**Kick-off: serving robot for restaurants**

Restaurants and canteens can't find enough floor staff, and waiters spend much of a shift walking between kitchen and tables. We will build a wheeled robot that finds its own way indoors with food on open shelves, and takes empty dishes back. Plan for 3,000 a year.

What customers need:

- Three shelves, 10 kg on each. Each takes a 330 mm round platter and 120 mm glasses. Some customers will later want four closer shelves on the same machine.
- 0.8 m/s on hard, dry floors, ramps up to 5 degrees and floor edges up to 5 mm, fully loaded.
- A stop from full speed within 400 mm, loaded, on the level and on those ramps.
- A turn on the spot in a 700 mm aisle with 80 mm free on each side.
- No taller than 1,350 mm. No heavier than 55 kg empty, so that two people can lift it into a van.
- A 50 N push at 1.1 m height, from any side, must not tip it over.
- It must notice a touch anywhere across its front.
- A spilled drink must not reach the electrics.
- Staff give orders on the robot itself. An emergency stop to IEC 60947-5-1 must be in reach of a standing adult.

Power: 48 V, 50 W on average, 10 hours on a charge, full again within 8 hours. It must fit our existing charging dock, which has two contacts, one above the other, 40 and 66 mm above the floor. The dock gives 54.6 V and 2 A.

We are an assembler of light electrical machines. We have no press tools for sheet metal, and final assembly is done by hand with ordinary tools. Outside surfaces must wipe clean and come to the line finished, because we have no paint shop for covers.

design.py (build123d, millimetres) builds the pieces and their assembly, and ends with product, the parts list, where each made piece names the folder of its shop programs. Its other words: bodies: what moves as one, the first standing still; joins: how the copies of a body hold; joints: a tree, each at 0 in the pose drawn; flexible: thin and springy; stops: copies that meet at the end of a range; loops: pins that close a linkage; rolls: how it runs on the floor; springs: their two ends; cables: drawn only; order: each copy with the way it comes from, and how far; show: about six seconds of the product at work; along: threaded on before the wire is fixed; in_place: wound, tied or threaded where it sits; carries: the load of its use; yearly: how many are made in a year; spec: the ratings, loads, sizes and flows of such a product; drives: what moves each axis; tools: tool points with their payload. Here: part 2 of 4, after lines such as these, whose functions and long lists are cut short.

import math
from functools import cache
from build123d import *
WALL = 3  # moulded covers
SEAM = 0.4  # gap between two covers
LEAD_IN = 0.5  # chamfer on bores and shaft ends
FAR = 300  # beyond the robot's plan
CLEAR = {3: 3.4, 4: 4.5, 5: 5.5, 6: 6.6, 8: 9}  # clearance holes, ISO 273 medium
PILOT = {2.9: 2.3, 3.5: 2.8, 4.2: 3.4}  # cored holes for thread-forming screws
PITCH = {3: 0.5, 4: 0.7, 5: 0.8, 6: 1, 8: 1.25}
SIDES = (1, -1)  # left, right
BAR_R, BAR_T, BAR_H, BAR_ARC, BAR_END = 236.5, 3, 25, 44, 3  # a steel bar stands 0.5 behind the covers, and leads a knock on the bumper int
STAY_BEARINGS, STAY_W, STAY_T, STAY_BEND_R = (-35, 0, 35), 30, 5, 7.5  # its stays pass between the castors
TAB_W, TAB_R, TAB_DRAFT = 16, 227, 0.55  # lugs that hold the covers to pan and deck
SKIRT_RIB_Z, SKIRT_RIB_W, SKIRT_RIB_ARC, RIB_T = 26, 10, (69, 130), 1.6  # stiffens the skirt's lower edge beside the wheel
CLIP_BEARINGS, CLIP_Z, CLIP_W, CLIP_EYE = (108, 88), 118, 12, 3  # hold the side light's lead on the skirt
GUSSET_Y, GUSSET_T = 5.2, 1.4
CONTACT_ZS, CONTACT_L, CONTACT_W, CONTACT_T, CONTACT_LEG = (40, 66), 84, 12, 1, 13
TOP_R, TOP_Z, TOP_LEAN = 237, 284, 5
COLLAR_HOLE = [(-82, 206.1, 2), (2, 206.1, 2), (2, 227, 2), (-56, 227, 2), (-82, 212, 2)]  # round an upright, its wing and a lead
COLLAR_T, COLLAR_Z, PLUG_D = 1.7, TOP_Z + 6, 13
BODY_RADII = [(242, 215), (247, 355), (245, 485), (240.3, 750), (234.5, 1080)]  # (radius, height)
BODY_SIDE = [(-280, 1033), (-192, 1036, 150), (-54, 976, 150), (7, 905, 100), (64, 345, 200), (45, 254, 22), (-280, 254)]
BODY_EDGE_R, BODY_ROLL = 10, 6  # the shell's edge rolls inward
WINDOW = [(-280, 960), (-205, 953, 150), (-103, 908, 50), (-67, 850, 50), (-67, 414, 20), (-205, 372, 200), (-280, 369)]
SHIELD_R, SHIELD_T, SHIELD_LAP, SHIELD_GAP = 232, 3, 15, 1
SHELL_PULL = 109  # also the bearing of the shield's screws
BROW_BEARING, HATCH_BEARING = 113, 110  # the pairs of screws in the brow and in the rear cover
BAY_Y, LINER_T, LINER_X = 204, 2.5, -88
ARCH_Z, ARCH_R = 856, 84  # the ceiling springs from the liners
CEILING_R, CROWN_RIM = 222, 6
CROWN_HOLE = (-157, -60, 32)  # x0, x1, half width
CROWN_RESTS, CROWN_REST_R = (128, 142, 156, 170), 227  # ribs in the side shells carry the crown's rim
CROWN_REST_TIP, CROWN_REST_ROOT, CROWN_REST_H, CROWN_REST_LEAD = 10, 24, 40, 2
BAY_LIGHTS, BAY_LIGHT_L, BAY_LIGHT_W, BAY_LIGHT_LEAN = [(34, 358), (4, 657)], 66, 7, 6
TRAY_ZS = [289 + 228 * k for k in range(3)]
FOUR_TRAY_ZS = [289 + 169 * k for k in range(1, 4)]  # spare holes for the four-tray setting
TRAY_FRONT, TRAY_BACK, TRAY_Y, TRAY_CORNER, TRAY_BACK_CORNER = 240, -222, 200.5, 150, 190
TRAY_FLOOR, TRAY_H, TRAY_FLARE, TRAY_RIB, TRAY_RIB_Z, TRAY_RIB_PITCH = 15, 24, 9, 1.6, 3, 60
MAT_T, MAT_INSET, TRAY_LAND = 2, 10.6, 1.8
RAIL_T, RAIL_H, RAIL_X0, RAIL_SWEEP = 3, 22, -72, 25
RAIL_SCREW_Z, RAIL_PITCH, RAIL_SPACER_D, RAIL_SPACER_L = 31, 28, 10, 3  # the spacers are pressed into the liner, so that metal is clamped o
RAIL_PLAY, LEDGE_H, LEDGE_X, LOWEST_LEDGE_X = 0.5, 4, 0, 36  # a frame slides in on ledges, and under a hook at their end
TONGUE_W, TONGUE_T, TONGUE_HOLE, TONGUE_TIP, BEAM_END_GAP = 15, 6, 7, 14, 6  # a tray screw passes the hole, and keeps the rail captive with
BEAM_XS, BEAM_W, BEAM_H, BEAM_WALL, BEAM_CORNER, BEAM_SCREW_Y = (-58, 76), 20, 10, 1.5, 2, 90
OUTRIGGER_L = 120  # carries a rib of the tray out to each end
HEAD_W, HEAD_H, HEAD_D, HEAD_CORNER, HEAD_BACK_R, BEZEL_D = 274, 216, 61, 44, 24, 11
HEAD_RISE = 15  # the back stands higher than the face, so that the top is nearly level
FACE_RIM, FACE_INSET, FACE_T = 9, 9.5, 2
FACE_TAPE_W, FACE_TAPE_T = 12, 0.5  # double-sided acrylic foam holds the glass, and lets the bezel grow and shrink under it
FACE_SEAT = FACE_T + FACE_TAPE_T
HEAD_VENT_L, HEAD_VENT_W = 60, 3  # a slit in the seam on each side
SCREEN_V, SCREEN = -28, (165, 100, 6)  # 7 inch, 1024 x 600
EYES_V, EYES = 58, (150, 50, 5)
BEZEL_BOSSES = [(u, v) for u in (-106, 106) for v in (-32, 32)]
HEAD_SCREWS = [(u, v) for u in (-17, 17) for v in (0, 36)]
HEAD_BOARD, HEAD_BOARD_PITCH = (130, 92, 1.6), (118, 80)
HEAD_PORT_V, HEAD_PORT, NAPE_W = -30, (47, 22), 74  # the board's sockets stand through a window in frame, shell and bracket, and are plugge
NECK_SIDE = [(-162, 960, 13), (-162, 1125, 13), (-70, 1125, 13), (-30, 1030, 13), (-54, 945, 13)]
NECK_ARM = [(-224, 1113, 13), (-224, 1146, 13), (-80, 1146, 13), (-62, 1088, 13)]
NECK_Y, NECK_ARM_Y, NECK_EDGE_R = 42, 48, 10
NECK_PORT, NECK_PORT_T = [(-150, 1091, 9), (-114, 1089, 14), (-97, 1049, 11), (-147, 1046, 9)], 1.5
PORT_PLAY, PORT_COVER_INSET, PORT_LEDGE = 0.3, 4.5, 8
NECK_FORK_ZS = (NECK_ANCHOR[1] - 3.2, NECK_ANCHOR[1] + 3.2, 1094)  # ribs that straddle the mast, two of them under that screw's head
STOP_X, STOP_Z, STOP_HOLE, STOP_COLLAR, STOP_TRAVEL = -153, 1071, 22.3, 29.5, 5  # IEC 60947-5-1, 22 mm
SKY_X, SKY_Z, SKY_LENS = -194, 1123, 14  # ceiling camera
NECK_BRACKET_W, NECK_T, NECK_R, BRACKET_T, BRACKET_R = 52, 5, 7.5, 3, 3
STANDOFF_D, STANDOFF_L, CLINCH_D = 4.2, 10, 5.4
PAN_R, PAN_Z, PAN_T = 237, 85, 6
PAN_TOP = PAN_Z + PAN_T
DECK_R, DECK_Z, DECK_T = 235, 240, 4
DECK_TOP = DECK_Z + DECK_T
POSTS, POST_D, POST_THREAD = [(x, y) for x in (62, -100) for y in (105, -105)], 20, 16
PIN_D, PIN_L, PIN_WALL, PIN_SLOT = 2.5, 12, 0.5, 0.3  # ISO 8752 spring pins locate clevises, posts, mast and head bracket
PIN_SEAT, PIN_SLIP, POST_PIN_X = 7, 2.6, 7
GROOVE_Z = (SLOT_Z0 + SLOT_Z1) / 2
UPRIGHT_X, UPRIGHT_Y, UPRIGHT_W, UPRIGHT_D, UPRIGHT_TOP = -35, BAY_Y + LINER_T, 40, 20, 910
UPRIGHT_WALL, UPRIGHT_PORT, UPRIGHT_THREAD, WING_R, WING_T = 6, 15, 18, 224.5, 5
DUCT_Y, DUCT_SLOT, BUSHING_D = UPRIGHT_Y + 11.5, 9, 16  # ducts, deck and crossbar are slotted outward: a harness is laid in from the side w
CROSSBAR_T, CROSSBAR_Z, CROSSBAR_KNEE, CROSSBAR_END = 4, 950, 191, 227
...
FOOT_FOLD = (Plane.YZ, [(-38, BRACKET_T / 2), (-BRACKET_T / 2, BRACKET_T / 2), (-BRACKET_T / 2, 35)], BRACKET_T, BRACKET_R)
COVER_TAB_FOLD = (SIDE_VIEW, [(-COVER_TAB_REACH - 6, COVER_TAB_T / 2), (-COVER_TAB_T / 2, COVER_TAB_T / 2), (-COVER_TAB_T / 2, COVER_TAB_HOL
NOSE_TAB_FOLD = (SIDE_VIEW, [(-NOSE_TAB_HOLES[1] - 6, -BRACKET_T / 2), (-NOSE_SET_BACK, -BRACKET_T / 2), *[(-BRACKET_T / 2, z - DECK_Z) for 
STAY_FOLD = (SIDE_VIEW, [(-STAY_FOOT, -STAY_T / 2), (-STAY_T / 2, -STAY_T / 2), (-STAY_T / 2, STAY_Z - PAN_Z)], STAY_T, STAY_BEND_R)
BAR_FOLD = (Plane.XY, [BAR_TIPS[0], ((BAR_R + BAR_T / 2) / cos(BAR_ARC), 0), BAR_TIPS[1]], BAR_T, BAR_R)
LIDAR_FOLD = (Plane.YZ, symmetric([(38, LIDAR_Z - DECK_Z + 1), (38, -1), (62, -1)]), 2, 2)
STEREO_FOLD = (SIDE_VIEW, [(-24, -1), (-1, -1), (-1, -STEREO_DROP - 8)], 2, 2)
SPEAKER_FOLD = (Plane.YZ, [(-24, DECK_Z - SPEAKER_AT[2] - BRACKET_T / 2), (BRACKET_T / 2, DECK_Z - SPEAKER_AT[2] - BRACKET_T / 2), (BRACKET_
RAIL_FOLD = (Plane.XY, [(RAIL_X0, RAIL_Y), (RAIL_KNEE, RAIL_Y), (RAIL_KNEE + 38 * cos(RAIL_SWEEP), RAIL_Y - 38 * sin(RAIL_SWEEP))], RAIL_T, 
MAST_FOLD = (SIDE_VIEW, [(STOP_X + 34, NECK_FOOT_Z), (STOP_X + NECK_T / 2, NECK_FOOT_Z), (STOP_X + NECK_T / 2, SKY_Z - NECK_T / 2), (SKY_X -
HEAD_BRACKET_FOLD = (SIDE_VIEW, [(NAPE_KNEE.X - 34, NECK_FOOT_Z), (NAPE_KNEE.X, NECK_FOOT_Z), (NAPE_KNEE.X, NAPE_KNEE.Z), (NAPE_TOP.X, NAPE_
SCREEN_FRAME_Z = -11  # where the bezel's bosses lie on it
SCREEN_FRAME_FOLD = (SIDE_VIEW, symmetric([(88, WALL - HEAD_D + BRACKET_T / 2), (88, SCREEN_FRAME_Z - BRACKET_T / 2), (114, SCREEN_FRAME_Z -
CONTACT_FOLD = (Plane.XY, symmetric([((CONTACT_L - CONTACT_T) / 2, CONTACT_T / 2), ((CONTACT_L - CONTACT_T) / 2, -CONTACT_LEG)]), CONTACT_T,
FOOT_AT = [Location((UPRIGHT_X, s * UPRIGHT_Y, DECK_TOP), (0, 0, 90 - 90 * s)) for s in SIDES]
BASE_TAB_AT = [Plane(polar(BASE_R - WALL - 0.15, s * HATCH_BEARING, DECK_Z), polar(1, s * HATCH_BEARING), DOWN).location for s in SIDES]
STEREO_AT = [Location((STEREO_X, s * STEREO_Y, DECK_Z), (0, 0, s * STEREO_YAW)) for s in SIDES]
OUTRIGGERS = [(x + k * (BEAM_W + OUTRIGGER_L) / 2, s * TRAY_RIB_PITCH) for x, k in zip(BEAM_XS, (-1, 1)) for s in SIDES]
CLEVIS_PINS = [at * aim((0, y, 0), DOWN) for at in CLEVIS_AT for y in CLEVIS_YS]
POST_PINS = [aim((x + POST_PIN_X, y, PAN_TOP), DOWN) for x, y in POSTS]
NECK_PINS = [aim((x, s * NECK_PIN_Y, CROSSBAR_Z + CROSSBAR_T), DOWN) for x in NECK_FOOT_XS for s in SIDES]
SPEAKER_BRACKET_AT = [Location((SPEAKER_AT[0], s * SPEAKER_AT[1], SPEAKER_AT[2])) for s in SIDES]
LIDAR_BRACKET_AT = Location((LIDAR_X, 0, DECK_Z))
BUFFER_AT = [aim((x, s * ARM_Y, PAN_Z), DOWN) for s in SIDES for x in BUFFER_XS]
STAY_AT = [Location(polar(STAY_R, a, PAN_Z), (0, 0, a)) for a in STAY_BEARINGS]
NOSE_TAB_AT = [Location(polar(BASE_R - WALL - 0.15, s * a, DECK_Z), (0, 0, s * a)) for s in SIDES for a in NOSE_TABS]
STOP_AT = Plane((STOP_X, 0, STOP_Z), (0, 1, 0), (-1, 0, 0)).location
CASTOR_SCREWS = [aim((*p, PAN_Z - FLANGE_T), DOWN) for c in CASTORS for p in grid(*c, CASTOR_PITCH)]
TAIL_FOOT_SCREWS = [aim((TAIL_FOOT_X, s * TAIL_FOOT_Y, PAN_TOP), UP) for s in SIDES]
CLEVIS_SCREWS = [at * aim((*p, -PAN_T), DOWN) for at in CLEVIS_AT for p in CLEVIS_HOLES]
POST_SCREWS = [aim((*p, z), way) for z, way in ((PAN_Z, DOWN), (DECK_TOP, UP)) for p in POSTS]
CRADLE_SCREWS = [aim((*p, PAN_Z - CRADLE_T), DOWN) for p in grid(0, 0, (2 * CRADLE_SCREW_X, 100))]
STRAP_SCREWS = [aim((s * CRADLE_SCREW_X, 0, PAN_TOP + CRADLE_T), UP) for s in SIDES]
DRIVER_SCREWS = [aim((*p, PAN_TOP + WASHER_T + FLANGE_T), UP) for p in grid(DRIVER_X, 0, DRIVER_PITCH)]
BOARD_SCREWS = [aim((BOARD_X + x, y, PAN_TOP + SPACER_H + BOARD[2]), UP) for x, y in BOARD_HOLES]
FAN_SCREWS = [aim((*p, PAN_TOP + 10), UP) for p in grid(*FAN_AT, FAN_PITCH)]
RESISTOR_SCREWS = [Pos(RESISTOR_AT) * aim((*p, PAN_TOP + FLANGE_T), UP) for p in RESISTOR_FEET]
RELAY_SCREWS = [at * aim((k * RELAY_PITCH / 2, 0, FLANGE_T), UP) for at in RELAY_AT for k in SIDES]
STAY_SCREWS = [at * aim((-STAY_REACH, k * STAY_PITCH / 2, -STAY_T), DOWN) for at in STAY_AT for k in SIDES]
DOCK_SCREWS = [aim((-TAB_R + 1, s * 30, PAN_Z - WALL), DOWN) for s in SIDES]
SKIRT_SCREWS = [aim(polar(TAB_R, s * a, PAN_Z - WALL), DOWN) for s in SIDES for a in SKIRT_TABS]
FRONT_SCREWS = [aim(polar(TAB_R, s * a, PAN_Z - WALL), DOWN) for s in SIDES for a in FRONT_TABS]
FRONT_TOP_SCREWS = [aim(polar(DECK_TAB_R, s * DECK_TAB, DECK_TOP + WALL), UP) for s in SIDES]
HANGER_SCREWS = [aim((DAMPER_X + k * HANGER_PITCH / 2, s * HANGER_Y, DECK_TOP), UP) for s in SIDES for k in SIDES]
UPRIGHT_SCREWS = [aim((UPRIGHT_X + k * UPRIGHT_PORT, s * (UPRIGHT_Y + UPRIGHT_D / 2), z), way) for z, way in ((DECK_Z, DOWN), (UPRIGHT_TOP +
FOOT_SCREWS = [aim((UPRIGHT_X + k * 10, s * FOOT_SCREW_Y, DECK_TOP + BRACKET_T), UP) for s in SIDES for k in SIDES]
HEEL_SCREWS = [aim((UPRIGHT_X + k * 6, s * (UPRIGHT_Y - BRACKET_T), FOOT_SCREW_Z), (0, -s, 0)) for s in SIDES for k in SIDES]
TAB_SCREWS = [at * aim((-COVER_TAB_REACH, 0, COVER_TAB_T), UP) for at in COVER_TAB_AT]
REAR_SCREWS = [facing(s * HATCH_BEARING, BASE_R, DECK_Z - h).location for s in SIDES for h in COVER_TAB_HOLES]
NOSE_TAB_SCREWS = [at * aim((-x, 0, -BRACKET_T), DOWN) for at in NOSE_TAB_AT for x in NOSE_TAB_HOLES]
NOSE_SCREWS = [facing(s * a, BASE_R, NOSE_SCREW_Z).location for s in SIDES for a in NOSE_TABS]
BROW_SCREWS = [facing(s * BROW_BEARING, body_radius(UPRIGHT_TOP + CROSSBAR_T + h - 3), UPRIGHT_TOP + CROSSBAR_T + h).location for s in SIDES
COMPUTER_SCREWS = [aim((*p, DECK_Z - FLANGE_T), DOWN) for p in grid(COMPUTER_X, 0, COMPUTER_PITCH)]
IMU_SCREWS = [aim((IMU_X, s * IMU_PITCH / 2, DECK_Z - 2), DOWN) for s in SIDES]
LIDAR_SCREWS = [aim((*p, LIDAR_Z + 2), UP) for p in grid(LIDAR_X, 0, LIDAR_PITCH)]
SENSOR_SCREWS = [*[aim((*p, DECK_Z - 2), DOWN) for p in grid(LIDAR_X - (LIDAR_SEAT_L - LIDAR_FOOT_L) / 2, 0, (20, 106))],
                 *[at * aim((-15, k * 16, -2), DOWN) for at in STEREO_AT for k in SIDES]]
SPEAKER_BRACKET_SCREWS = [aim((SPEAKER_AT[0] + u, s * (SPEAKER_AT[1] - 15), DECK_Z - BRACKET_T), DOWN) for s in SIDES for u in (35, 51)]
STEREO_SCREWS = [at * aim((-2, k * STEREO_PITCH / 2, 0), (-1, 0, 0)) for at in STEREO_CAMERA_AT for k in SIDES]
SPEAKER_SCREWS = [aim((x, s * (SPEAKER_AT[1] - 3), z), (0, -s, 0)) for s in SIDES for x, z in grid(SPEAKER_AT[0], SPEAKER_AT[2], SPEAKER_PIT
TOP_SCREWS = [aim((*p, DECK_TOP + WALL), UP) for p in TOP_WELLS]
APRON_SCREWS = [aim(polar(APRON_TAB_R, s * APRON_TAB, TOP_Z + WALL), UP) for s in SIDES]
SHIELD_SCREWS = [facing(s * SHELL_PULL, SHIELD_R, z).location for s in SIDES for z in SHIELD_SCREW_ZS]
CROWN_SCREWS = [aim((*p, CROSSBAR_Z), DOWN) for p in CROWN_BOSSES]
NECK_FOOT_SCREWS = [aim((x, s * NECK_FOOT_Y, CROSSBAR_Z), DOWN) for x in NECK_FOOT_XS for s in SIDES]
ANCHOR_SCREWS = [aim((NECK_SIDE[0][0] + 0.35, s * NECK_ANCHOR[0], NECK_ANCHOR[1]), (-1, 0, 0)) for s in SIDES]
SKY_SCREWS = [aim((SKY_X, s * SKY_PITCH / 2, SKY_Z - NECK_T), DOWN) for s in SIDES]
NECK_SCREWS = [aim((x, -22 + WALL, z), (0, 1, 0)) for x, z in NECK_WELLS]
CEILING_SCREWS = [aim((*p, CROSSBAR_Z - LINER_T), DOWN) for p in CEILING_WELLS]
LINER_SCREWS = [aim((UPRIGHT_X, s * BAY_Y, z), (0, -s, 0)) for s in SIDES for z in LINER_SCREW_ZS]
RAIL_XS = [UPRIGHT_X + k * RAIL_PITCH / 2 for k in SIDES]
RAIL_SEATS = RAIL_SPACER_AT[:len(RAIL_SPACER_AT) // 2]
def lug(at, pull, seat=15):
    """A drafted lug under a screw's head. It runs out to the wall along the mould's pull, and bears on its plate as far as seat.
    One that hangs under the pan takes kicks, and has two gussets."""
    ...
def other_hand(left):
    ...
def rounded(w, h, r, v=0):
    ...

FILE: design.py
# ---------------------------------------------------------------- body

@cache
def barrel(inset=0):
    with BuildPart() as part:
        with BuildSketch(Plane.XZ):
            with BuildLine():
                flank = Spline(*[(r - inset, z) for r, z in BODY_RADII])
                Polyline(flank @ 1, (0, BODY_RADII[-1][1]), (0, BODY_RADII[0][1]), flank @ 0)
            make_face()
        revolve(axis=Axis.Z)
    return part.part


@cache
def side_zone(inset=0):
    return prism(SIDE_VIEW, BODY_SIDE, grow=-inset)


@cache
def body_form(inset=0):
    with BuildPart() as form:
        add(barrel(inset))
        add(side_zone(inset), mode=Mode.INTERSECT)
        fillet(form.faces().filter_by(GeomType.REVOLUTION).edges(), BODY_EDGE_R - inset)
    return form.part


def window_zone(grow=0):
    return prism(SIDE_VIEW, WINDOW, grow=grow)


def rebate(grow=0):
    return window_zone(grow) - drum(SHIELD_R - SHIELD_T - grow, 0, 1200)


def crown_rest(bearing):
    """A drafted rib under the crown's rim, which runs out to the wall along the mould's pull. Its sloping tip lifts the rim as the shell goes on."""
    seat = max((p for p, _ in side_zone(CROWN_RIM).find_intersection_points(Axis(polar(CROWN_REST_R, bearing), UP))), key=lambda p: p.Z)
    tip, root = -CROWN_REST_TIP, CROWN_REST_ROOT
    side = [(tip, -CROWN_REST_LEAD), *[(u, u * tan(TAB_DRAFT)) for u in (tip / 2, root)], (root, -CROWN_REST_H), (tip, -3 * CROWN_REST_LEAD)]
    blade = [(u, s * (GUSSET_T / 2 + (u - tip) * tan(TAB_DRAFT))) for u, s in ((tip, -1), (root, -1), (root, 1), (tip, 1))]
    with BuildPart() as rib:
        add(Plane(seat, polar(1, SHELL_PULL), UP).location * (prism(SIDE_VIEW, side) & prism(Plane.XY, blade)))
        add(side_zone(CROWN_RIM), mode=Mode.INTERSECT)
        add(body_form(WALL / 2), mode=Mode.INTERSECT)
    return rib.part


@cache
def side_shell_moulding():
    with BuildPart() as shell:
        add(body_form())
        add(barrel(BODY_ROLL), mode=Mode.SUBTRACT)
        add(body_form(WALL), mode=Mode.SUBTRACT)
        add(rebate(WALL) & barrel(WALL / 2))
        add(rebate(), mode=Mode.SUBTRACT)
        add(window_zone(-SHIELD_LAP), mode=Mode.SUBTRACT)
        add(lug(APRON_SCREWS[0], SHELL_PULL, 30) & barrel(WALL / 2))
        add(block(-FAR, FAR, SEAM / 2, FAR, 0, 1200), mode=Mode.INTERSECT)
        add(pegs([at * Pos(0, 0, WING_R - SHIELD_R) for at in SHIELD_SCREWS[:4]], 9, -2, 10))  # pads on the upright's wing
        add(pegs([facing(BROW_BEARING, BROW_R, at.position.Z).location for at in BROW_SCREWS[:2]], 12, -2.8, 20))
        add([crown_rest(a) for a in CROWN_RESTS])
    return shell.part


@cache
def make_side_shell_left():
    with BuildPart() as shell:
        add(side_shell_moulding())
        add(pegs(SHIELD_SCREWS[:4], CLEAR[4], 10) + holes(BROW_SCREWS[:2] + APRON_SCREWS[:1], 4, 2 * WALL), mode=Mode.SUBTRACT)
    return shell.part


def make_side_shell_right():
    return other_hand(make_side_shell_left())


def make_shield():
    pane = (drum(SHIELD_R - SHIELD_T, 0, 1200) & window_zone(-SHIELD_GAP)).faces().sort_by(SortBy.AREA)[-1]
    with BuildPart() as shield:
        add(Solid.thicken(pane, SHIELD_T))
        add(holes(SHIELD_SCREWS, 4, SHIELD_T), mode=Mode.SUBTRACT)
    return shield.part


def liner_form(inset=0):
    with BuildPart() as form:
        add(prism(SIDE_VIEW, BODY_SIDE, -FAR, -BAY_Y - inset, -inset))
        fillet(form.faces().sort_by(Axis.Y)[0].edges().filter_by(lambda e: e.center().X > -FAR + 30), 8 - inset)
    return form.part


def bay_lights(grow=0):
    return [Pos(x, 0, z) * Rot(0, -BAY_LIGHT_LEAN, 0) * prism(SIDE_VIEW, rounded(BAY_LIGHT_W, BAY_LIGHT_L, 3), -UPRIGHT_Y, -BAY_Y, grow) for x, z in BAY_LIGHTS]


def ledges():
    """At each level, a rib that a tray's rail slides along; it turns up as a stop, and hooks over the rail's tail."""
    ribs = []
    for z in TRAY_ZS + FOUR_TRAY_ZS:
        front, back, top = LOWEST_LEDGE_X if z == TRAY_ZS[0] else LEDGE_X, RAIL_X0, z + RAIL_H + RAIL_PLAY
        hook = [(front, z), (back, z), (back, top), (back + 5, top), (back + 5, top + RIB_T), (back - RIB_T, top + RIB_T), (back - RIB_T, z - RIB_T), (front, z - RIB_T)]
        ribs.append(prism(SIDE_VIEW, hook, -BAY_Y - 0.5, LEDGE_H - BAY_Y, taper=3))
    return ribs


@cache
def make_liner_left():
    with BuildPart() as liner:
        add(liner_form() - liner_form(LINER_T))
        add(block(LINER_X, FAR, 0, FAR, TOP_Z + SEAM, ARCH_Z - SEAM), mode=Mode.INTERSECT)
        add(barrel(BODY_ROLL + SEAM), mode=Mode.INTERSECT)
        add(ledges())
        add(block(-FAR, COLLAR_HOLE[1][0] + COLLAR_T + 1, 0, FAR, 0, COLLAR_Z + SEAM), mode=Mode.SUBTRACT)  # it overhangs the top cover's collar
        add(pegs(LINER_SCREWS[:3], CLEAR[4], LINER_T) + pegs(RAIL_SEATS, RAIL_SPACER_D, -LINER_T) + bay_lights(0.25), mode=Mode.SUBTRACT)
    return liner.part


def make_liner_right():
    return other_hand(make_liner_left())


def arch(grow=0):
    return prism(Plane.YZ, symmetric([(BAY_Y, ARCH_Z + ARCH_R, ARCH_R), (BAY_Y, ARCH_Z - 100)]), grow=grow)


def crown_form(inset=0):
    return side_zone(inset) & barrel(BODY_ROLL + SEAM + inset)


def make_crown():
    with BuildPart() as crown:
        add(crown_form())
        split(bisect_by=Plane.XY.offset(ARCH_Z))
        add([crown_form(WALL), side_zone(CROWN_RIM), arch()], mode=Mode.SUBTRACT)
        feet = [at * Pos(0, 0, -CROSSBAR_T) for at in CROWN_SCREWS]
        add([boss & side_zone(WALL / 2) for boss in pegs(feet, 8.4, 50, 0.6)])
        add(pilots(feet, 4.2, 22), mode=Mode.SUBTRACT)
        x0, x1, half = CROWN_HOLE
        add(Pos((x0 + x1) / 2, 0) * prism(Plane.XY, rounded(x1 - x0, 2 * half, 4), ARCH_Z, 1200), mode=Mode.SUBTRACT)
    return crown.part


def ceiling_wells(grow=0):
    return pegs([at * Pos(0, 0, -grow) for at in CEILING_SCREWS], 10 + 2 * grow, -14, 5)


def make_ceiling():
    with BuildPart() as ceiling:
        add([arch(LINER_T), *ceiling_wells(LINER_T)])
        add([arch(), *ceiling_wells(), *pegs(CEILING_SCREWS, CLEAR[4], LINER_T)], mode=Mode.SUBTRACT)
        add(drum(CEILING_R, ARCH_Z + SEAM, 1200), mode=Mode.INTERSECT)
        add(side_zone(WALL + SEAM), mode=Mode.INTERSECT)
    return ceiling.part


# ---------------------------------------------------------------- trays

TRAY_PLAN = [(TRAY_BACK, -TRAY_Y, TRAY_BACK_CORNER), (TRAY_FRONT, -TRAY_Y, TRAY_CORNER), (TRAY_FRONT, TRAY_Y, TRAY_CORNER), (TRAY_BACK, TRAY_Y, TRAY_BACK_CORNER)]


def dish(inset=0, top=TRAY_H):
    with BuildPart() as form:
        add(prism(Plane.XY, TRAY_PLAN, TRAY_FLOOR + inset, top, -TRAY_FLARE - inset * tan(22.5), taper=-45))
    return form.part


def make_tray():
    with BuildPart() as tray:
        add(prism(Plane.XY, TRAY_PLAN, TRAY_RIB_Z, TRAY_FLOOR + 1, -16, taper=-1))  # a ribbed foot under the floor
        cells = prism(Plane.XY, TRAY_PLAN, TRAY_RIB_Z, TRAY_FLOOR + 1, -16 - TRAY_RIB, taper=1)
        rib = symmetric([(TRAY_RIB / 2 + 0.2, TRAY_FLOOR + 2), (TRAY_RIB / 2, TRAY_RIB_Z - 1)])
        across = [Pos(x + math.copysign(OUTRIGGER_L / 2 - 25, x), 0) * prism(SIDE_VIEW, rib) for x, _ in OUTRIGGERS[::2]]
        add(cells - [Pos(0, k * TRAY_RIB_PITCH) * prism(Plane.YZ, rib) for k in range(-2, 3)] - across, mode=Mode.SUBTRACT)
        saddle = symmetric([(BEAM_W / 2 + 0.5, BEAM_H), (BEAM_W / 2 + 1.5, 0)])
        add([Pos(x, 0) * prism(SIDE_VIEW, saddle) for x in BEAM_XS], mode=Mode.SUBTRACT)
        add([Pos(*p) * prism(Plane.XY, rounded(OUTRIGGER_L + 3, BEAM_W + 3, 2), 0, BEAM_H, taper=5) for p in OUTRIGGERS], mode=Mode.SUBTRACT)
        bosses = [aim((x, s * BEAM_SCREW_Y, BEAM_H), DOWN) for x in BEAM_XS for s in SIDES]
        add([dish(), *pegs(bosses, 6.4, TRAY_FLOOR + 1 - BEAM_H, 2)])
        add(dish(WALL, TRAY_H + 1), mode=Mode.SUBTRACT)
        add(prism(Plane.XY, TRAY_PLAN, 0, TRAY_H, -TRAY_LAND), mode=Mode.INTERSECT)  # a blunt land round the rim
        add(pegs(bosses, PILOT[2.9], 6.6), mode=Mode.SUBTRACT)
    return tray.part


def make_mat():
    with BuildPart() as mat:
        extrude(outline(TRAY_PLAN, -MAT_INSET), MAT_T)
    return mat.part


@cache
def make_tray_rail_left():
    ear = RAIL_SCREW_Z + 9
    side = [(RAIL_X0, 0, 3), (152, 0, 2), (152, 5, 2), (122, RAIL_H, 10), (UPRIGHT_X + 36, RAIL_H, 6), (UPRIGHT_X + 22, ear, 6),
            (UPRIGHT_X - 22, ear, 6), (UPRIGHT_X - 28, RAIL_H, 4), (RAIL_X0, RAIL_H, 3)]
    inner = (folded(*RAIL_FOLD) & prism(SIDE_VIEW, side)).faces().filter_by(lambda f: f.normal_at().Y < -0.9)
    with BuildPart() as rail:
        add([Solid.thicken(face, -RAIL_T) for face in inner])
        add(pegs([aim((x, RAIL_Y + RAIL_T / 2, RAIL_SCREW_Z), (0, 1, 0)) for x in RAIL_XS], CLEAR[5], RAIL_T), mode=Mode.SUBTRACT)
    return rail.part


def make_tray_rail_right():
    return other_hand(make_tray_rail_left())


FRAME_Y = RAIL_Y - RAIL_T / 2  # the rails' inner faces


def beam_section():
    with BuildSketch() as section:
        RectangleRounded(BEAM_W, BEAM_H, BEAM_CORNER)
        RectangleRounded(BEAM_W - 2 * BEAM_WALL, BEAM_H - 2 * BEAM_WALL, BEAM_CORNER - BEAM_WALL, mode=Mode.SUBTRACT)
    return section.sketch


def make_tray_beam():
    with BuildPart() as beam:
        extrude(Plane.XZ.offset(-FRAME_Y) * beam_section(), 2 * FRAME_Y - BEAM_END_GAP)
        with GridLocations(0, 2 * BEAM_SCREW_Y, 1, 2):
            Hole(CLEAR[3] / 2)
    return beam.part


def make_tray_tongue():
    """From its root on the right rail, along x."""
    hole, half = FRAME_Y - BEAM_SCREW_Y, TONGUE_W / 2
    flank = [(0, half), (hole + TONGUE_TIP / 2, half), (hole + TONGUE_TIP, half - 3)]
    with BuildPart() as tongue:
        extrude(outline(flank + [(x, -y) for x, y in flank[::-1]]), TONGUE_T)
        with Locations((hole, 0)):
            Hole(TONGUE_HOLE / 2)
    return tongue.part


def make_tray_outrigger():
    with BuildPart() as outrigger:
        extrude(Plane.YZ * beam_section(), OUTRIGGER_L / 2, both=True)
    return outrigger.part


# ---------------------------------------------------------------- head and neck

@cache
def head_form(inset=0, past=0):
    """The head behind its seam, in the frame of the face."""
    with BuildPart() as form:
        for depth in (-past, HEAD_D - BEZEL_D - inset):
            with BuildSketch(Plane.XY.offset(-BEZEL_D - depth)):
                add(outline(rounded(HEAD_W, HEAD_H, HEAD_CORNER, HEAD_RISE * depth / (HEAD_D - BEZEL_D)), -inset - depth * tan(2)))
        loft(ruled=True)
        fillet(form.edges().group_by(Axis.Z)[0], HEAD_BACK_R - inset)
    return form.part


# In the frame of the face
BEZEL_SCREWS = [aim((u, v, SCREEN_FRAME_Z - BRACKET_T), DOWN) for u, v in BEZEL_BOSSES]
NAPE_SCREWS = [aim((u, v, -HEAD_D - NECK_T), DOWN) for u, v in HEAD_SCREWS]
NAPE_NUTS = [aim((u, v, WALL + BRACKET_T - HEAD_D), UP) for u, v in HEAD_SCREWS]
HEAD_BOARD_Z = WALL + STANDOFF_L - HEAD_D
HEAD_BOARD_SCREWS = [aim((u, v, HEAD_BOARD_Z + HEAD_BOARD[2]), UP) for u, v in grid(0, 0, HEAD_BOARD_PITCH)]


def head_port():
    return prism(Plane.XY, rounded(*HEAD_PORT, 3, HEAD_PORT_V), -HEAD_D - NECK_T - 1, WALL + BRACKET_T + 1 - HEAD_D)


def head_vents(grow=0):
    slit = symmetric([(HEAD_VENT_L / 2, -BEZEL_D - HEAD_VENT_W), (HEAD_VENT_L / 2 + HEAD_VENT_W + 1, 1 - BEZEL_D)])
    return prism(Plane.YZ, slit, grow=grow)


def head_shell_moulding():
    rise = Vector(0, HEAD_RISE / (HEAD_D - BEZEL_D), -1) * (WALL + 2)  # the window's sides follow the mould's pull
    with BuildPart() as shell:
        add(head_form() - head_form(WALL, 1) - head_vents())
        window = outline(rounded(*HEAD_PORT, 3, HEAD_PORT_V - rise.Y / 2), LEAD_IN)
        extrude(Plane.XY.offset(WALL + 1 - HEAD_D) * window, rise.length, dir=rise, mode=Mode.SUBTRACT)
    return shell.part


def make_head_shell():
    with BuildPart() as shell:
        add(head_shell_moulding())
        add(pegs(NAPE_NUTS, CLEAR[4], 10), mode=Mode.SUBTRACT)
    return shell.part


def bezel_form(inset=0, past=0):
    with BuildPart() as form:
        add(prism(Plane.XY, rounded(HEAD_W, HEAD_H, HEAD_CORNER), -BEZEL_D - past, -inset, past * tan(3) - inset, taper=3))
        fillet(form.edges().group_by(Axis.Z)[-1], 5 - inset)
        add(prism(Plane.XY, rounded(HEAD_W, HEAD_H, HEAD_CORNER), -FACE_SEAT - inset, 1, 0.8 * inset - FACE_RIM, taper=-3), mode=Mode.SUBTRACT)
    return form.part


def make_bezel():
    with BuildPart() as bezel:
        add(bezel_form() - bezel_form(WALL, 1))
        seats, height = [at * Pos(0, 0, -BRACKET_T) for at in BEZEL_SCREWS], -SCREEN_FRAME_Z - FACE_SEAT - WALL / 2
        add(pegs(seats, 6.4, height, 1))
        add(pilots(seats, 2.9, height), mode=Mode.SUBTRACT)
        for v, (w, h, _) in ((SCREEN_V, SCREEN), (EYES_V, EYES)):  # the displays pass through, and are bonded to the face panel
            add(prism(Plane.XY, rounded(w + 1, h + 1, 1, v), -BEZEL_D, 0), mode=Mode.SUBTRACT)
    return bezel.part


def make_face_panel():
    with BuildPart() as panel:
        extrude(outline(rounded(HEAD_W, HEAD_H, HEAD_CORNER), -FACE_INSET), FACE_T)
        chamfer(panel.edges().group_by(Axis.Z)[-1], 0.3)
    return panel.part


def make_face_tape():
    face = rounded(HEAD_W, HEAD_H, HEAD_CORNER)
    with BuildPart() as tape:
        extrude(outline(face, -FACE_INSET) - outline(face, -FACE_INSET - FACE_TAPE_W), FACE_TAPE_T)
    return tape.part


@cache
def neck_form(inset=0, past=0):
    """The right half of the neck and of its camera arm."""
    with BuildPart() as form:
        for side, half in ((NECK_SIDE, NECK_Y), (NECK_ARM, NECK_ARM_Y)):
            lump = prism(SIDE_VIEW, side, -past, half - inset, past * tan(1.5) - inset, taper=1.5)
            add(lump.fillet(NECK_EDGE_R - inset, lump.edges().group_by(Axis.Y)[0]))
    return form.part


def neck_port():
    """The opening to the stop button's terminals, and the rebate for the adhesive gasket that carries its cover."""
    return prism(SIDE_VIEW, NECK_PORT, NECK_Y - NECK_PORT_T, NECK_Y + 1) + prism(SIDE_VIEW, NECK_PORT, NECK_Y - WALL, NECK_Y, -PORT_LEDGE)


def make_port_gasket():
    with BuildPart() as gasket:
        extrude(outline(NECK_PORT, -PORT_PLAY) - outline(NECK_PORT, -PORT_LEDGE), NECK_PORT_T)
    return gasket.part


def make_port_cover():
    with BuildPart() as cover:
        extrude(outline(NECK_PORT, -PORT_COVER_INSET), NECK_PORT_T)
    return cover.part


def drafted(neighbour, at, toward):
    """Leans a neighbour's form one degree toward the neck's seam, which drafts the edge that it trims."""
    return neighbour.rotate(Axis(at, Vector(0, 1, 0).cross(Vector(toward))), 1)


def neck_forks():
    """Ribs that lie on the mast's back, and reach round its edge."""
    back, front, edge, wall = STOP_X, STOP_X + NECK_T + 0.2, -NECK_BRACKET_W / 2 - 0.2, NECK_SIDE[0][0]
    plan = [(wall, -NECK_Y), (front + 6, -NECK_Y), (front + 4, edge + 6), (front + 0.3, edge + 6), (front, edge), (back, edge), (back - 0.16, edge + 17), (wall, edge + 17)]
    blade = [(y, k * (RIB_T / 2 + (edge - y) * tan(TAB_DRAFT))) for y, k in ((0, -1), (-NECK_Y, -1), (-NECK_Y, 1), (0, 1))]
    fork = prism(Plane.XY, plan) & prism(Plane.YZ, blade)
    return [Pos(0, 0, z) * fork & neck_form(WALL - 0.5) for z in NECK_FORK_ZS]


@cache
def neck_half():
    with BuildPart() as half:
        add(neck_form() - neck_form(WALL, 1))
        add(neck_forks())
        flank = (STOP_X, -NECK_Y, STOP_Z)
        add([drafted(side_zone(-SEAM / 2), flank, UP), drafted(HEAD.location * head_form(-SEAM), flank, (-1, 0, -1)), neck_port()], mode=Mode.SUBTRACT)
        add(pegs([aim((STOP_X, 0, STOP_Z), (1, 0, 0))], STOP_COLLAR + 1.5, 20) + pegs([aim((SKY_X, 0, SKY_Z + 10), DOWN)], SKY_LENS + 1.5, 30), mode=Mode.SUBTRACT)
    return half.part


def neck_wells(grow=0):
    return pegs([at * Pos(0, 0, -grow) for at in NECK_SCREWS], 8.5 + 1.4 * grow, -80, 1)


def neck_right_moulding():
    with BuildPart() as neck:
        add(neck_half())
        seats = [at * Pos(0, 0, -WALL) for at in NECK_SCREWS]
        add([boss & neck_form(WALL - 0.5) for boss in pegs(seats, 7.4, 30, 1)])
        add(pilots(seats[:1], 3.5, 22) + pilots(seats[1:], 3.5, 16), mode=Mode.SUBTRACT)
    return neck.part


def neck_left_moulding():
    with BuildPart() as neck:
        mirror(neck_half(), Plane.XZ)
        add([well & other_hand(neck_form(WALL - 0.5, 25)) for well in neck_wells(WALL)])
        add(neck_wells() + pegs(NECK_SCREWS, 3.9, WALL), mode=Mode.SUBTRACT)
    return neck.part


def anchored(moulding):
    with BuildPart() as neck:
        add(moulding)
        add(holes(ANCHOR_SCREWS, 4), mode=Mode.SUBTRACT)
    return neck.part


def make_neck_right():
    return anchored(neck_right_moulding())


def make_neck_left():
    return anchored(neck_left_moulding())


# ---------------------------------------------------------------- chassis and frame

def bores(*groups):
    """Through holes in plate: (places of the screws, diameter), ..."""
    return [peg for places, d in groups for peg in pegs([at * Pos(0, 0, 1) for at in places], d, 18)]

def make_pan():
    wheel_x, inner, outer = WHEEL_D / 2 + 7.5, WHEEL_Y - WHEEL_W / 2 - 3, WHEEL_Y + WHEEL_W / 2 + 4
    back, front, near = DAMPER_X - 21, CLAMP_L / 2 + 12, DAMPER_Y - LEAD_ROOM  # the damper and the axle's clamp stand up through the pan
    wheel_bay = [(back, near, 6), (front, near, 6), (front, inner, 4), (wheel_x, inner, 8), (wheel_x, outer, 16), (-wheel_x, outer, 16), (-wheel_x, inner, 8), (back, inner, 4)]
    with BuildPart() as pan:
        with BuildSketch(Plane.XY.offset(PAN_Z)):
            Circle(PAN_R)
            RectangleRounded(BATTERY[0] + 2 * BATTERY_PLAY, BATTERY[1] + 2 * BATTERY_PLAY, 4, mode=Mode.SUBTRACT)
            add([outline([(x, side * y, *r) for x, y, *r in wheel_bay]) for side in SIDES], mode=Mode.SUBTRACT)
            with Locations(*PAN_DUCTS):
                Circle(BUSHING_D / 2, mode=Mode.SUBTRACT)
            with Locations(FAN_AT):
                Circle(18, mode=Mode.SUBTRACT)
        extrude(amount=PAN_T)
        add(bores((CASTOR_SCREWS, 6), (CLEVIS_SCREWS + TAIL_FOOT_SCREWS, CLEAR[6]), (POST_SCREWS[:4], CLEAR[8]), (CRADLE_SCREWS + STRAP_SCREWS + STAY_SCREWS, 5),
                  ([at * Pos(0, 0, -SPACER_H) for at in BOARD_SCREWS] + FAN_SCREWS + RESISTOR_SCREWS + RELAY_SCREWS, 3),
                  (DRIVER_SCREWS + DOCK_SCREWS + SKIRT_SCREWS + FRONT_SCREWS + TAB_SCREWS[4:] + BUFFER_AT, 4), ([at * Pos(0, 0, PAN_T) for at in CLEVIS_PINS + POST_PINS], PIN_SLIP)), mode=Mode.SUBTRACT)
    return pan.part


def duct_slots(z):
    """Keyholes for the pillars' harnesses, through a plate at that height."""
    keyhole = drum(BUSHING_D / 2, z - 10, z + 10) + block(-DUCT_SLOT / 2, DUCT_SLOT / 2, 0, 30, z - 10, z + 10)
    return [Location(p, (0, 0, 90 - 90 * s)) * keyhole for p, s in zip(UPRIGHT_DUCTS, SIDES)]


def make_deck():
    with BuildPart() as deck:
        with BuildSketch(Plane.XY.offset(DECK_Z)):
            Circle(DECK_R)
            with Locations(*DECK_DUCTS):
                Circle(BUSHING_D / 2, mode=Mode.SUBTRACT)
        extrude(amount=DECK_T)
        add(duct_slots(DECK_Z), mode=Mode.SUBTRACT)
        add(bores((POST_SCREWS[4:], CLEAR[8]), (UPRIGHT_SCREWS[:4], CLEAR[6]), (HANGER_SCREWS, CLEAR[5]), (IMU_SCREWS, 3),
                  (FOOT_SCREWS + TAB_SCREWS[:2] + NOSE_TAB_SCREWS + COMPUTER_SCREWS + SENSOR_SCREWS + SPEAKER_BRACKET_SCREWS + TOP_SCREWS + FRONT_TOP_SCREWS, 4)), mode=Mode.SUBTRACT)
    return deck.part


POST_L = DECK_Z - PAN_TOP


def blind_threads(places, d, depth):
    """Tapped holes, each with the tap drill's run-on below its thread."""
    core = d - PITCH[d]
    return [at * turned([(0, 0), (d / 2, 0), (d / 2, -depth), (core / 2, -depth), (core / 2, -depth - 3 * PITCH[d]), (0, -depth - 3 * PITCH[d] - 0.3 * core)]) for at in places]


def make_tail_foot():
    """Hangs from the pan."""
    with BuildPart() as foot:
        Cylinder(TAIL_FOOT_D / 2, PAN_Z - TAIL_FOOT_Z, align=HANG)
        fillet(foot.edges().group_by(Axis.Z)[0], 2)
        add(blind_threads([aim((0, 0, 0), UP)], 6, TAIL_FOOT_THREAD), mode=Mode.SUBTRACT)
    return foot.part


def make_post():
    with BuildPart() as post:
        Cylinder(POST_D / 2, POST_L, align=STAND)
        chamfer(post.edges().filter_by(GeomType.CIRCLE), 0.5)
        add(blind_threads([aim((0, 0, 0), DOWN), aim((0, 0, POST_L), UP)], 8, POST_THREAD), mode=Mode.SUBTRACT)
        add(pegs([aim((POST_D / 2, 0, GROOVE_Z - PAN_TOP), (1, 0, 0))], 4, POST_D) + pin_seats([aim((POST_PIN_X, 0, 0), DOWN)]), mode=Mode.SUBTRACT)
    return post.part


def bracket(fold, width, *groups):
    """A bent strip of that width, with rounded corners and its holes."""
    plane, path, *_ = fold
    with BuildPart() as part:
        add(folded(*fold, -width / 2, width / 2))
        corners = [plane.from_local_coords((*end, s * width / 2)) for end in (path[0], path[-1]) for s in SIDES]
        fillet([e for e in part.edges() if any((e.center() - p).length < 0.01 for p in corners)], min(4, width / 4))
        if groups:
            add(bores(*groups), mode=Mode.SUBTRACT)
    return part.part


def seen_from(place, screws):
    return [place.inverse() * at for at in screws]


def make_battery_cradle():
    return bracket(CRADLE_FOLD, BATTERY[1], (CRADLE_SCREWS, CLEAR[5]), (STRAP_SCREWS, CLEAR[5]))


def make_battery_strap():
    return bracket(STRAP_FOLD, 40, (STRAP_SCREWS, CLEAR[5]))


PAD_PLAN = rounded(BATTERY[0] - 4, BATTERY[1] - 4, 5)
PAD_WINDOW = rounded(BATTERY[0] - 4 - 2 * PAD_RIM, BATTERY[1] - 4 - 2 * PAD_RIM, 5)


def make_battery_pad():
    with BuildPart() as pad:
        extrude(outline(PAD_PLAN) - outline(PAD_WINDOW), PAD_T)
    return pad.part


def make_upright_foot():
    return bracket(FOOT_FOLD, UPRIGHT_W, (seen_from(FOOT_AT[0], FOOT_SCREWS[:2]), CLEAR[4]), (seen_from(FOOT_AT[0], HEEL_SCREWS[:2]), CLEAR[5]))


def make_cover_tab():
    return bracket(COVER_TAB_FOLD, TAB_W, (seen_from(BASE_TAB_AT[0], TAB_SCREWS[:1]), CLEAR[4]), (seen_from(BASE_TAB_AT[0], REAR_SCREWS[:2]), 4))


def make_nose_tab():
    return bracket(NOSE_TAB_FOLD, TAB_W, (seen_from(NOSE_TAB_AT[0], NOSE_TAB_SCREWS[:2]), CLEAR[4]), (seen_from(NOSE_TAB_AT[0], NOSE_SCREWS[:1]), 4))


def make_bumper_bar():
    return folded(*BAR_FOLD, 0, BAR_H)


def make_bumper_stay():
    return bracket(STAY_FOLD, STAY_W, (seen_from(STAY_AT[0], STAY_SCREWS[:2]), CLEAR[5]))


def make_lidar_bracket():
    back, front, seat = -LIDAR_SEAT_L / 2, LIDAR_SEAT_L / 2, LIDAR_Z - DECK_Z
    with BuildPart() as part:
        add(bracket(LIDAR_FOLD, LIDAR_SEAT_L, (seen_from(LIDAR_BRACKET_AT, LIDAR_SCREWS), CLEAR[3]), (seen_from(LIDAR_BRACKET_AT, SENSOR_SCREWS[:4]), CLEAR[4])))
        add(prism(SIDE_VIEW, [(front + 1, seat + 11), (front + 1, 1), (back + LIDAR_FOOT_L, 1), (back + LIDAR_FOOT_L, -13, 4)]), mode=Mode.SUBTRACT)  # room for the stereo brackets
    return part.part


def make_stereo_bracket():
    return bracket(STEREO_FOLD, 64, (seen_from(STEREO_AT[0], STEREO_SCREWS[:2]), CLEAR[3]), (seen_from(STEREO_AT[0], SENSOR_SCREWS[4:6]), CLEAR[4]))


@cache
def make_speaker_bracket_left():
    at = SPEAKER_BRACKET_AT[0]
    with BuildPart() as part:
        add(folded(*SPEAKER_FOLD))
        add(prism(SIDE_VIEW, [(-22, -22, 3), (22, -22, 8), (59, 30, 8), (59, 70), (27, 70), (27, 22, 8), (-22, 22, 3)]), mode=Mode.INTERSECT)
        add(bores((seen_from(at, SPEAKER_SCREWS[:4]), 3), (seen_from(at, SPEAKER_BRACKET_SCREWS[:2]), CLEAR[4]), ([aim((0, 0, 0), (0, -1, 0))], 34)), mode=Mode.SUBTRACT)
    return part.part


def make_speaker_bracket_right():
    return other_hand(make_speaker_bracket_left())


def upright_section():
    """A 20 x 40 extrusion: a slotted cable duct, two screw ports and a wing for the shield's screws."""
    def wing_y(x, r):
        return (r - x * cos(SHELL_PULL)) / sin(SHELL_PULL)
    x0, x1, y0, y1 = UPRIGHT_X - UPRIGHT_W / 2, UPRIGHT_X + UPRIGHT_W / 2, UPRIGHT_Y, UPRIGHT_Y + UPRIGHT_D
    tip, heel = WING_R * cos(SHELL_PULL) - 7, (WING_R - WING_T - y0 * sin(SHELL_PULL)) / cos(SHELL_PULL)
    with BuildSketch() as section:
        add(outline([(x1, y0, 1), (x1, y1, 1), (x0, y1, 1), (x0, wing_y(x0, WING_R), 1), (tip, wing_y(tip, WING_R), 1), (tip, y0, 1), (heel, y0),
                     (x0, wing_y(x0, WING_R - WING_T), 1), (x0, y0, 1)]))
        with Locations((UPRIGHT_X, DUCT_Y)):
            RectangleRounded(UPRIGHT_W / 2 - 1, 2 * (DUCT_Y - y0 - UPRIGHT_WALL), 1.5, mode=Mode.SUBTRACT)
            Rectangle(DUCT_SLOT, UPRIGHT_D, align=(Align.CENTER, Align.MIN), mode=Mode.SUBTRACT)
        fillet(section.vertices().filter_by(lambda v: abs(v.X - UPRIGHT_X) < DUCT_SLOT / 2 + 0.1), 1)
        with Locations((UPRIGHT_X, (y0 + y1) / 2)):
            with GridLocations(2 * UPRIGHT_PORT, 0, 2, 1):
                Circle((6 - PITCH[6]) / 2, mode=Mode.SUBTRACT)
    return section.sketch


@cache
def make_upright_left():
    with BuildPart() as upright:
        extrude(Plane.XY.offset(DECK_TOP) * upright_section(), UPRIGHT_TOP - DECK_TOP)
        add(pegs(UPRIGHT_SCREWS[:2] + UPRIGHT_SCREWS[4:6], 6, DECK_T + UPRIGHT_THREAD), mode=Mode.SUBTRACT)
        add(blind_threads(RAIL_SEATS, 5, RAIL_THREAD) + pegs(HEEL_SCREWS[:2], 5, 11) + pegs(LINER_SCREWS[:3], 4, 11) + pegs(SHIELD_SCREWS[:4], 4, 14), mode=Mode.SUBTRACT)
    return upright.part


def make_upright_right():
    return other_hand(make_upright_left())


def make_crossbar():
    half = [(-46, 200, 5), (-13, 206, 5), (-13, CROSSBAR_END, 3), (-56, CROSSBAR_END, 10), (-97, 207, 5), (-97, 140, 10), (-162, 104, 15)]
    with BuildPart() as bar:
        add(folded(*CROSSBAR_FOLD))
        add(prism(Plane.XY, half + [(x, -y, r) for x, y, r in half[::-1]], UPRIGHT_TOP - 1, 1000), mode=Mode.INTERSECT)
        add(bores((UPRIGHT_SCREWS[4:], CLEAR[6]), ([at * Pos(0, 0, CROSSBAR_T) for at in NECK_PINS], PIN_SLIP), (TAB_SCREWS[2:4] + CEILING_SCREWS, 4), (CROWN_SCREWS, CLEAR[4]),
                  (NECK_FOOT_SCREWS, CLEAR[5])) + duct_slots(UPRIGHT_TOP), mode=Mode.SUBTRACT)
    return bar.part


def make_camera_mast():
    return bracket(MAST_FOLD, NECK_BRACKET_W, (NECK_FOOT_SCREWS[:2], 5), (NECK_PINS[:2], PIN_D), (ANCHOR_SCREWS, 4), (SKY_SCREWS, CLEAR[3]), ([STOP_AT], STOP_HOLE))


def make_head_bracket():
    low, high, edge = HEAD_PORT_V - HEAD_PORT[1] / 2, HEAD_PORT_V + HEAD_PORT[1] / 2, NECK_BRACKET_W / 2
    cheeks = symmetric([(edge, high + 25), (NAPE_W / 2, high + 4, 6), (NAPE_W / 2, low - 5, 6), (edge, low - 14)])  # carry the head past the window
    with BuildPart() as part:
        add(bracket(HEAD_BRACKET_FOLD, NECK_BRACKET_W, (NECK_FOOT_SCREWS[2:], 5), (NECK_PINS[2:], PIN_D)))
        add(prism(NAPE, cheeks, -NECK_T / 2, NECK_T / 2))
        add([HEAD.location * head_port(), *bores(([HEAD.location * at for at in NAPE_SCREWS], CLEAR[4]))], mode=Mode.SUBTRACT)
    return part.part


def make_screen_frame():
    with BuildPart() as frame:
        add(bracket(SCREEN_FRAME_FOLD, 96, (NAPE_NUTS, CLINCH_D), (BEZEL_SCREWS, CLEAR[3]), (HEAD_BOARD_SCREWS, STANDOFF_D)))
        add(head_port(), mode=Mode.SUBTRACT)
    return frame.part


def make_dock_contact():
    return bracket(CONTACT_FOLD, CONTACT_W)


def make_power_board():
    with BuildPart() as board:
        with BuildSketch():
            with Locations((0, BOARD_Y)):
                RectangleRounded(*BOARD[:2], BOARD_CORNER)
            with Locations(*BOARD_HOLES):
                Circle(1.6, mode=Mode.SUBTRACT)
            with Locations(Vector(BOARD_PLUGS["fuse"]) + (0, PEG_OFFSET)):
                with GridLocations(PEG_PITCH, 0, 2, 1):
                    Circle(PEG_D / 2, mode=Mode.SUBTRACT)
        extrude(amount=BOARD[2])
    return board.part


# ---------------------------------------------------------------- suspension

def swing_arm_forging():
    """About its pivot. The pads on its nose and tail slope by the swing, so that each lands flat on its buffer."""
    def pad(x, swing):
        return [(u, (PAN_Z - BUFFER_H - PIVOT_Z + u * sin(swing)) / cos(swing), 3) for u in (x - PIVOT_X + 10, x - PIVOT_X - 10)]
    nose, tail = pad(BUFFER_XS[0], ARM_DROOP), pad(BUFFER_XS[1], ARM_BUMP)
    seat = [(k * (CLAMP_L / 2 + 2) - PIVOT_X, SEAT_Z + SEAT_STOCK, 4) for k in SIDES]
    side = [*nose, (16, 14, 15), (-60, 17, 25), *seat, (-143, 26, 6), (-166, 26, 8), *tail, (tail[1][0], 2, 4), (-110, 2, 60), (10, -15, 25), (nose[0][0], 16, 6)]
    with BuildPart() as forging:
        add(prism(SIDE_VIEW, side, 0, ARM_W / 2 + FLANK_STOCK, taper=ARM_DRAFT))
        fillet(forging.edges().group_by(Axis.Y)[0], 1.5)
        mirror(about=Plane.XZ)
    return forging.part


ARM_THREADS = [aim((*p, SEAT_Z), UP) for p in grid(-PIVOT_X, 0, CLAMP_PITCH)]


def make_swing_arm():
    with BuildPart() as arm:
        add(swing_arm_forging())
        add(block(-FAR, FAR, -ARM_W / 2, ARM_W / 2, -FAR, SEAT_Z), mode=Mode.INTERSECT)  # the flanks and the axle's seat are milled
        add(blind_threads(ARM_THREADS, 6, CLAMP_THREAD), mode=Mode.SUBTRACT)
        for x, z, d in ((0, 0, BUSH_D), (DAMPER_X - PIVOT_X, DAMPER_Z - PIVOT_Z, 6)):  # 12 H7 for the bushes, M6 for the damper's pin
            with Locations(aim((x, 0, z), (0, 1, 0))):
                Hole(d / 2)
        chamfer(arm.edges().filter_by(GeomType.CIRCLE).filter_by(lambda e: e.is_closed and abs(e.radius - BUSH_D / 2) < 0.01), LEAD_IN)
    return arm.part


def axle_clamp_section():
    top = AXLE_FLAT - CLAMP_GAP
    with BuildSketch() as section:
        add(outline(rounded(CLAMP_L, CLAMP_H, 1.5, top - CLAMP_H / 2)))
        with Locations((0, AXLE_D / 2)):
            SlotOverall(2 * AXLE_D, AXLE_D + 0.2, rotation=90, mode=Mode.SUBTRACT)
    return section.sketch


def make_axle_clamp():
    with BuildPart() as clamp:
        extrude(SIDE_VIEW * axle_clamp_section(), ARM_W / 2, both=True)
        with GridLocations(*CLAMP_PITCH, 2, 2):
            Hole(CLEAR[6] / 2)
    return clamp.part


def clevis_section():
    inner, gap, outer = -CLEVIS_GAP / 2 - CLEVIS_TAPPED, CLEVIS_GAP / 2, CLEVIS_GAP / 2 + CLEVIS_REAMED
    return outline([(inner, 0, 1), (outer, 0, 1), (outer, CLEVIS_H, 1), (gap, CLEVIS_H, 1), (gap, CLEVIS_BASE, 1), (-gap, CLEVIS_BASE, 1), (-gap, CLEVIS_H, 1), (inner, CLEVIS_H, 1)])


def make_pivot_clevis():
    with BuildPart() as clevis:
        extrude(Plane.YZ * clevis_section(), CLEVIS_L / 2, both=True)
        add(blind_threads([aim((*p, 0), DOWN) for p in CLEVIS_HOLES], 6, CLEVIS_THREAD) + pin_seats([aim((0, y, 0), DOWN) for y in CLEVIS_YS]), mode=Mode.SUBTRACT)
        for way, d in ((-1, BUSH_BORE), (1, 8)):  # 10 H7 for the shoulder, M8 for its thread
            add(pegs([aim((0, 0, PAN_Z - PIVOT_Z), (0, way, 0))], d, 40), mode=Mode.SUBTRACT)
        chamfer(clevis.edges().filter_by(GeomType.CIRCLE).filter_by(lambda e: e.is_closed).sort_by(Axis.Y)[-1], LEAD_IN)
    return clevis.part


def make_damper_hanger():
    with BuildPart() as hanger:
        Box(HANGER_L, HANGER_W, HANGER_H, align=HANG)
        add(blind_threads([aim((k * HANGER_PITCH / 2, 0, 0), UP) for k in SIDES], 5, HANGER_THREAD), mode=Mode.SUBTRACT)
        with Locations(aim((0, 0, DAMPER_Z + DAMPER_L - DECK_Z), (0, 1, 0))):
            Hole(3)
    return hanger.part


def make_spring():
    return drum(SPRING_D / 2, 0, SPRING_L, SPRING_D / 2 - SPRING_WIRE)


# ---------------------------------------------------------------- bought units

def damper_eye(z):
    return Pos(0, 0, z) * Rot(90, 0, 0) * drum(8, -DAMPER_EYE / 2, DAMPER_EYE / 2, 4.03)


def make_damper_tube():
    low, high = PISTON_Z - DAMPER_OUT, PISTON_Z + 6 + DAMPER_IN
    with BuildPart() as tube:
        add(turned([(4.05, low - 6), (11, low - 6), (11, DAMPER_L - 12), (4, DAMPER_L - 12), (4, DAMPER_L - 6), (0, DAMPER_L - 6), (0, high), (8.05, high), (8.05, low), (4.05, low)]))
        add(damper_eye(DAMPER_L))
    return tube.part


def make_damper_rod():
    with BuildPart() as rod:
        add(turned([(0, 6), (4, 6), (4, SPRING_Z - 3), (15, SPRING_Z - 3), (15, SPRING_Z), (11, SPRING_Z), (11, SPRING_Z + 3), (4, SPRING_Z + 3),
                    (4, PISTON_Z), (8, PISTON_Z), (8, PISTON_Z + 6), (0, PISTON_Z + 6)]))
        add(damper_eye(0))
    return rod.part


def ring_nut(d, bore, height):
    with BuildPart() as nut:
        add(drum(d / 2, 0, height, bore / 2))
        with PolarLocations(d / 2, 12):
            Cylinder(0.04 * d, height, align=STAND, mode=Mode.SUBTRACT)
    return nut.part


def make_hub_stator():
    """Axle with its flat, 27 wound teeth, the encoder's disc and the bearings' inner rings; z points outboard."""
    with BuildPart() as stator:
        add(turned([(0, AXLE_END - WHEEL_Y), (AXLE_D / 2, AXLE_END - WHEEL_Y), (AXLE_D / 2, -27), (12, -27), (12, -13.3), (26, -13.3), (26, -11.5), (14, -11.5), (14, -9), (32, -9),
                    (32, -13), (47, -13), (47, 13), (32, 13), (32, 9), (14, 9), (14, 13.3), (12, 13.3), (12, 20), (0, 20)]))
        with PolarLocations(53, 27):
            Box(14, 8, 29)
        add(block(-AXLE_D, AXLE_D, AXLE_FLAT, AXLE_D, AXLE_END - WHEEL_Y, ARM_Y + ARM_W / 2 - WHEEL_Y), mode=Mode.SUBTRACT)
    return stator.part


def make_hub_rotor():
    half, rim = WHEEL_W / 2, RIM_D / 2
    with BuildPart() as rotor:
        add(turned([(12.05, -half), (24, -half), (28, -half + 3), (rim - 5, -half + 3), (rim - 3, -half), (rim, -half), (rim, half), (rim - 3, half), (rim - 5, half - 3), (28, half - 3),
                    (24, half), (0, half), (0, 20.5), (12.05, 20.5), (12.05, 13.5), (22, 13.5), (22, 16), (64, 16), (64, -16), (22, -16), (22, -13.5), (12.05, -13.5)]))
        with PolarLocations(63, 30):  # magnets
            Box(4, 11, 26)
    return rotor.part


def make_hub_tyre():
    return turned([(RIM_D / 2, -WHEEL_W / 2), (WHEEL_D / 2, -WHEEL_W / 2, 10), (WHEEL_D / 2, WHEEL_W / 2, 10), (RIM_D / 2, WHEEL_W / 2)])


def make_castor_plate():
    with BuildPart() as plate:
        add(prism(Plane.XY, rounded(CASTOR_PLATE, CASTOR_PLATE, 5), -FLANGE_T, 0))
        with GridLocations(CASTOR_PITCH, CASTOR_PITCH, 2, 2):
            Hole(CLEAR[6] / 2)
        add(turned([(0, -1), (15, -1), (18, -5.9), (4, -5.9), (4, -12.2), (6, -12.2), (5, -14), (0, -14)]))  # upper race and king pin
    return plate.part


CASTOR_AXLE = (-CASTOR_TRAIL, 0, CASTOR_D / 2 - PAN_Z)


def make_castor_fork():
    x, _, z = CASTOR_AXLE
    with BuildPart() as fork:
        add(folded(Plane.YZ, symmetric([(14.5, -11), (14.5, z - 10)]), CASTOR_T, 3))
        add(prism(SIDE_VIEW, [(-20, -9), (20, -9), (20, -18, 5), (x + 5, z - 8, 7), (x - 9, z - 8, 7)]), mode=Mode.INTERSECT)
        add(turned([(0, -10), (20, -10), (18, -6), (0, -6)]))  # lower race
        Cylinder(4.1, 26, mode=Mode.SUBTRACT)
        add(aim(CASTOR_AXLE, (0, 1, 0)) * turned([(0, -19), (5, -19), (5, -15), (3, -15), (3, 15), (5, 15), (5, 19), (0, 19)]))
    return fork.part


def make_castor_wheel():
    half = [(3.05, 13.3), (8, 13.3), (8, 5), (22, 5), (23, CASTOR_W / 2), (CASTOR_D / 2, CASTOR_W / 2, 4)]
    return turned(half + [(r, -z, *corner) for r, z, *corner in half[::-1]])


def make_bush():
    r = (BUSH_D + BUSH_PRESS) / 2
    return turned([(BUSH_BORE / 2, BUSH_FLANGE), (9, BUSH_FLANGE), (9, 0), (r, 0), (r, 1.8 - BUSH_L), (r - 0.5, BUSH_FLANGE - BUSH_L), (BUSH_BORE / 2, BUSH_FLANGE - BUSH_L)])


def make_buffer():
    return turned([(0, -PAN_T), (2, -PAN_T), (2, 0), (BUFFER_D / 2, 0), (BUFFER_D / 2, BUFFER_H, 1), (0, BUFFER_H)])


def make_cable_bushing(length):
    r = BUSHING_D / 2
    return turned([(r - 1.2, 1.5, 0.8), (r + 1.2, 1.5, 0.8), (r + 1.2, 0), (r + 0.3, 0), (r + 0.3, 1 - length), (r - 0.2, -length), (r - 1.2, -length)])


def make_split_bushing():
    return make_cable_bushing(DECK_T) - block(-0.2, 0.2, 0, BUSHING_D, -BUSHING_D, BUSHING_D)


def make_blanking_plug():
    r = PLUG_D / 2
    return turned([(0, 1.5), (r + 2, 1.5, 1), (r + 2, 0), (r + 0.3, 0), (r + 0.3, -5), (r - 0.4, -6), (r - 1.5, -6), (r - 1.5, 0), (0, 0)])


def make_cable_clip():
    with BuildPart() as clip:
        add(prism(Plane.XY, rounded(CLIP_W - 4, CLIP_W, 1.5), 0, 1))
        add(prism(Plane.YZ, rounded(5.4, 5.2, 1.5, CLIP_EYE), -3, 3))
        add([*pegs([aim((4, 0, CLIP_EYE), (1, 0, 0))], 3, 8), block(-4, 4, -0.8, 0.8, CLIP_EYE, CLIP_W)], mode=Mode.SUBTRACT)
    return clip.part


def make_spring_pin():
    with BuildPart() as pin:
        with Locations((0, 0, -PIN_L / 2)):
            Cylinder(PIN_D / 2, PIN_L)
            chamfer(pin.edges().filter_by(GeomType.CIRCLE), LEAD_IN, 0.5 * PIN_WALL)
            Cylinder(PIN_D / 2 - PIN_WALL, PIN_L, mode=Mode.SUBTRACT)
        with Locations((0, -PIN_D / 2, -PIN_L / 2)):
            Box(PIN_SLOT, PIN_D, PIN_L, mode=Mode.SUBTRACT)
    return pin.part
